**Product**

Flanged half nipple for vacuum: a short pipe with an ISO-K63 clamp flange at one end and a plain end for welding.

**Who needs it and why**

Chamber builders need ports for pumps, valves and gauges that can be removed for service.

**Fixed interfaces**

- Flange to ISO 1609: 95 mm across, 12 mm thick.
- Centring recess: 70.0 to 70.2 mm across, 4.5 mm deep.
- Claw clamps: groove in the back, clear from 80 to 90 mm diameter, floor 10 mm behind the sealing face.
- Bolt collar: rim groove for a 3 mm wire, root 92 mm, centred 5 mm behind the sealing face.
- Weld end: matches 63.5 by 1.65 mm tube. Customers' chambers are 304 stainless steel.

**Targets**

- At least 60 mm between flange back and weld end, for clamps and spanners.
- At most 95 mm overall.
- Inserts 59 mm in diameter pass through.
- Works at 1e-8 mbar, with no pockets that release trapped gas.
- Helium leak below 1e-8 mbar l/s.
- Bears atmospheric pressure outside with a factor of 4 against collapse.
- Bakes at 150 °C with an FKM seal fitted.
- Sealing face Ra 0.8 µm or finer; matte elsewhere; washable in hot detergent.

**Volume and cost**

- 1,500 a year, in batches of 100 to 200.
- Works cost at most €60.

**Maker**

- A general machining and fabrication shop.
- Its lathes have no tool for cutting grooves into an end face.
- It works from its own stock; the nearest tube is 65 by 3 mm.

---

**What the vacuum asks for**

The standard fixes most of the flange, and the customer's tube fixes the weld end. What remains open is how flange and pipe become one leak-tight body, how long it is, and how to make it for €60.

The load from the vacuum is small. With the port blanked and pumped down, air pushes the flange towards the chamber with 0.1 MPa × π/4 × 63.5² = 317 N. Air also squeezes the pipe from outside. Leaks, trapped gas and damage to the sealing face are the larger risks.

**1. Two pieces, not one**

Turned in one piece, the nipple needs bar at least 95 mm across and 82.5 mm long. Even as hollow bar with a 60.2 mm bore, that is 2.8 kg of steel for a part of about 0.5 kg, so over four fifths becomes chips. The cost aim speaks against this.

I make a flange and a tube and weld them. Forging dies for the flange would not pay at 1,500 a year, and a casting risks pores that leak.

**2. 304 stainless steel throughout**

The chambers are 304, so the weld end should be too. Using it for the flange as well gives a joint that fuses without filler and expands evenly in the bake. It needs no paint or plating, which could give off gas.

**3. The seam goes on the vacuum side**

- *Weld outside, at the flange's back.* This is easy to reach, but the narrow gap between tube and flange would then open into the vacuum and release gas slowly.
- *Weld on both sides.* This closes the gap but traps gas in it. A leak in the inner seam could also hide behind the outer one.
- *Flange spigot inside the tube.* With a wall like the tube's, the spigot leaves 60.2 − 3.3 = 56.9 mm. The 59 mm insert won't pass.
- *Tube in a socket, one weld inside.* The seam closes the joint where the vacuum begins. The gap behind it stays open to air, so helium can reach the seam in the leak test. I choose this.

**4. A socket that stops at a thin lip**

The socket is 63.6 mm across and 6 mm deep. Behind the 4.5 mm recess that leaves a lip 12 − 4.5 − 6 = 1.5 mm thick, close to the tube's 1.65 mm wall, so both edges take heat at a similar rate. The seam lies 6 mm behind the sealing face, within easy reach of a torch.

Lip and tube share a 60.2 mm bore. The socket's 0.1 mm of play on the diameter lets the bores step by 0.05 mm at most. The edges at the seam stay square, because a weld without filler bridges no gap.

The socket's corner has a 0.2 mm radius, and the tube's outer edge a 0.2 mm chamfer to clear it. The tube therefore seats on the lip over 1.45 mm of its wall. Vacuum presses the two together.

**5. Length: 82.5 mm**

The shortest nipple allowed is 60 + 12 = 72 mm, but it leaves nothing to cut off if a chamber weld must be remade. One of 95 mm leaves more to trim, but adds 12.5 mm of tube to machine. At 82.5 mm there is 70.5 mm behind the flange, so 10.5 mm can be trimmed and the clamps still have their room. The tube is 70.5 + 6 = 76.5 mm long.

**6. A wider claw groove**

Claws bear on the groove's floor and outer wall, so the inner wall may move inwards. I put it at 77 mm instead of 80. The groove becomes 6.5 mm wide instead of 5 and admits a stouter milling cutter. The hub keeps 6.7 mm of metal around the socket.

The floor corners have 0.3 mm radii. Handled edges of the rim, recess and claw groove have 0.4 mm chamfers.

**Making the pieces**

- **Flange:** turned from hollow bar, which avoids cutting out a solid core. The first chucking does the back, rim and socket. The second does the sealing face and recess together, so that they run true to each other. The claw groove is then milled, since the lathes can't cut it. During milling the flange rests on a narrow ledge outside the O-ring's track.
- **Tube:** turned from the 65 by 3 mm stock. The outside comes first, while the wall is still (63.5 − 59) / 2 = 2.25 mm thick. The bore follows with a collet backing most of the length. Boring is needed anyway: the stock's 59 mm bore neither matches the weld end nor clears the insert.
- **Weld:** TIG under argon, once round the inside, without filler.
- **Finish:** abrasive fleece blends the seam and tool marks, with the sealing face and weld end masked. Pickling and passivating follow. The sealing face keeps its concentric turning marks, because a radial scratch would cross the O-ring and leak.

**Bought parts**

None go into the nipple. The customer buys the centring ring with its FKM O-ring, the claws or the bolt collar separately.

**Order of assembly**

1. Degrease both pieces.
2. Stand the tube on its weld end and lower the flange until the lip sits on the tube.
3. Tack at four even places, then weld the full circle inside.
4. Let it cool and check the sealing face for flatness.
5. Mask, satin-finish, unmask, pickle and passivate.
6. Wash, dry, test with helium, cap both ends and bag.

**Check against the brief**

- **ISO-K63 interface:** met, except at the claw groove's outer floor corner. Flange 95 by 12 mm; recess 70.1 by 4.5 mm; claw groove 77 to 90 mm in diameter, apart from 0.3 mm floor radii, with its floor 10 mm behind the face; wire groove root 92 mm, centred 5 mm behind the face. The outer floor radius takes 0.3 mm of the width that should be clear: the claws must be shown to clear it, or the corner be cut sharp.
- **Weld end:** met, 63.5 by 1.65 mm, square, in 304.
- **Room behind the flange:** met, 70.5 mm.
- **Overall length:** met, 82.5 mm.
- **59 mm insert:** the pieces leave at least 60.15 mm with the bores offset. The weld bead is to be tested with a plug.
- **1e-8 mbar, no trapped gas:** the layout has no closed pocket and no crevice towards the vacuum. The pressure is to be tested.
- **Helium leak:** to be tested on every nipple.
- **Collapse:** met by the tube. As a long pipe it buckles at E·t³ / [4(1 − ν²)·r³] = 193,000 × 1.65³ / (4 × 0.91 × 30.9³) ≈ 8 MPa, or 80 times atmospheric pressure. Hoop stress is 0.1 × 31.75 / 1.65 = 1.9 MPa. Weld penetration is to be tested on cut samples.
- **150 °C bake:** met for the bare 304 body, which begins to sensitise only above about 425 °C; the sealed joint is to be tested.
- **Surfaces:** Ra 0.8 µm is to be measured. The matte finish and hot wash are met by bare, pickled steel, but the socket's open gap holds liquid and must be dried out after each wash. Pickling acid left there would corrode the steel, so a rinse that clears the gap must be worked out before release, or the gap sealed during pickling.
- **Volume:** batches of 100 to 200 suit turning and need no dies; yearly capacity is to be confirmed on the first batch.
- **€60:** not costed. Two pieces, hollow bar, stock tube and a single weld serve it. Before release the shop must confirm that it stocks hollow bar to suit the flange, and price material, machining, welding, finishing and leak test.

Weak spots, of which I accept all but the third:

- About 45% of the tube stock becomes chips, because the shop stocks no closer size.
- Milling the claw groove adds a set-up.
- The seam is close to the sealing face, so weld heat may distort it; hence the flatness check. If trial welds warp the face, it and the recess must be finish-turned after welding, with metal left on for that.
- The nipple is not rated for pressure above atmospheric inside.

design.py (build123d, millimetres) builds the pieces and their assembly, and ends with product, the parts list, where each made piece names the folder of its shop programs. Its other words: bodies: what moves as one, the first standing still; joins: how the copies of a body hold; order: each copy with the way it comes from, and how far; part_of: the larger machine; yearly: how many are made in a year; spec: the ratings, loads, sizes and flows of such a product.

FILE: design.py
"""ISO-K63 vacuum half nipple: a clamp flange, welded from inside to a short tube."""
from build123d import *


MATERIAL = "stainless steel 304"
FINISH = "matte stainless steel"
LENGTH = 82.5  # sealing face to weld end

# Tube and weld end: the sizes of 2.5 x 0.065 inch vacuum tube, ASTM A269
TUBE_D = 63.5
TUBE_WALL = 1.65
BORE_D = TUBE_D - 2 * TUBE_WALL

# Flange: ISO-K63, ISO 1609
FLANGE_D = 95
FLANGE_T = 12
RECESS_D = 70.1  # takes the ISO63 centring ring: 70.0 to 70.2
RECESS_DEPTH = 4.5
CLAW_OUTER_D = 90  # groove in the back, for ISO-K claw clamps
CLAW_INNER_D = 77
CLAW_DEPTH = 2
WIRE_R = 1.5  # groove in the rim, for the wire ring of an ISO-F bolt collar
WIRE_Z = 7  # its middle, from the back

# Weld socket: its gap stays open to the air, so no gas is trapped
SOCKET_D = TUBE_D + 0.1  # slip fit on the turned tube, which lines up the two bores
SOCKET_DEPTH = 6  # leaves a lip about as thick as the tube's wall
SOCKET_R = 0.2  # its corner
TUBE_CHAMFER = SOCKET_R  # clears that corner

# Edges
CHAMFER = 0.4  # rim, recess and claw groove
WIRE_CHAMFER = 0.3
SOCKET_CHAMFER = 0.3
RECESS_R = 0.4
CLAW_R = 0.3

FLANGE_Z = LENGTH - FLANGE_T
TUBE_LENGTH = FLANGE_Z + SOCKET_DEPTH


def circles(builder, z, *diameters):
    """The round edges of these diameters at height z."""
    level = builder.edges().filter_by(GeomType.CIRCLE).filter_by_position(Axis.Z, z - 0.01, z + 0.01)
    return [edge for edge in level if any(abs(2 * edge.radius - d) < 0.01 for d in diameters)]


def make_flange():
    """The back lies on z = 0 and the sealing face looks up."""
    with BuildPart() as flange:
        with BuildSketch():
            Circle(FLANGE_D / 2)
        extrude(amount=FLANGE_T)
        chamfer(flange.edges().filter_by(GeomType.CIRCLE), CHAMFER)

        # Bore and centring recess
        with Locations((0, 0, FLANGE_T)):
            CounterBoreHole(BORE_D / 2, RECESS_D / 2, RECESS_DEPTH)
        chamfer(circles(flange, FLANGE_T, RECESS_D), CHAMFER)
        fillet(circles(flange, FLANGE_T - RECESS_DEPTH, RECESS_D), RECESS_R)

        # Weld socket
        with BuildSketch():
            Circle(SOCKET_D / 2)
        extrude(amount=SOCKET_DEPTH, mode=Mode.SUBTRACT)
        chamfer(circles(flange, 0, SOCKET_D), SOCKET_CHAMFER)
        fillet(circles(flange, SOCKET_DEPTH, SOCKET_D), SOCKET_R)

        # Claw groove
        with BuildSketch():
            Circle(CLAW_OUTER_D / 2)
            Circle(CLAW_INNER_D / 2, mode=Mode.SUBTRACT)
        extrude(amount=CLAW_DEPTH, mode=Mode.SUBTRACT)
        chamfer(circles(flange, 0, CLAW_INNER_D, CLAW_OUTER_D), CHAMFER)
        fillet(circles(flange, CLAW_DEPTH, CLAW_INNER_D, CLAW_OUTER_D), CLAW_R)

        # Wire groove
        with Locations((0, 0, WIRE_Z)):
            Torus(FLANGE_D / 2, WIRE_R, mode=Mode.SUBTRACT)
        for z in (WIRE_Z - WIRE_R, WIRE_Z + WIRE_R):
            chamfer(circles(flange, z, FLANGE_D), WIRE_CHAMFER)
    return flange.part


def make_tube():
    """The weld end lies on z = 0. Edges that are fused without filler stay square."""
    with BuildPart() as tube:
        with BuildSketch():
            Circle(TUBE_D / 2)
            Circle(BORE_D / 2, mode=Mode.SUBTRACT)
        extrude(amount=TUBE_LENGTH)
        chamfer(circles(tube, TUBE_LENGTH, TUBE_D), TUBE_CHAMFER)
    return tube.part


if __name__ == "__main__":
    assembly = Compound(children=[
        Location((0, 0, 0)) * make_tube(),  # Tube-1
        Location((0, 0, FLANGE_Z)) * make_flange(),  # Flange-1
    ])

product = {
    "name": "ISO-K63 vacuum half nipple",
    "yearly": 1500,
    "pieces": {
        "Tube": {"folder": "tube", "material": MATERIAL, "finish": FINISH},
        "Flange": {"folder": "flange", "material": MATERIAL, "finish": FINISH},
    },
    "bodies": {"nipple": ["Tube-1", "Flange-1"]},
    # TIG without filler, once round the bore and none outside; the flush bead isn't drawn
    "joins": [["Flange-1", "Tube-1", "weld"]],
    "order": [
        {"put": ["Tube-1"]},
        {"put": ["Flange-1"], "from": [0, 0, 1], "travel": 2 * FLANGE_T},
    ],
    "part_of": "vacuum chamber or pumping line",
    "spec": {
        "size": [FLANGE_D, FLANGE_D, LENGTH],
        "grams": 500,
        "mates": [
            ["Flange-1", "ISO-K63 flange", [0, 0, LENGTH], [0, 0, 1]],
            ["Tube-1", f"weld end {TUBE_D}", [0, 0, 0], [0, 0, -1]],
        ],
        "vacuum": ["Flange-1", "Tube-1"],
        "mbar": 1e-8,  # pressure and temperatures hold with an FKM seal
        "bar": 1,  # absolute: not rated for overpressure
        "bake_c": 150,
        "range_c": [-20, 180],
        "loads": [{"in": "Tube-1", "bar": -1}],  # air outside: hoop stress -1.9 MPa, collapse at about 80 bar
        "flows": [{"of": "air", "bar": 1, "in": [0, 0, 1], "out": [0, 0, LENGTH - 1], "bore": 60}],
    },
}
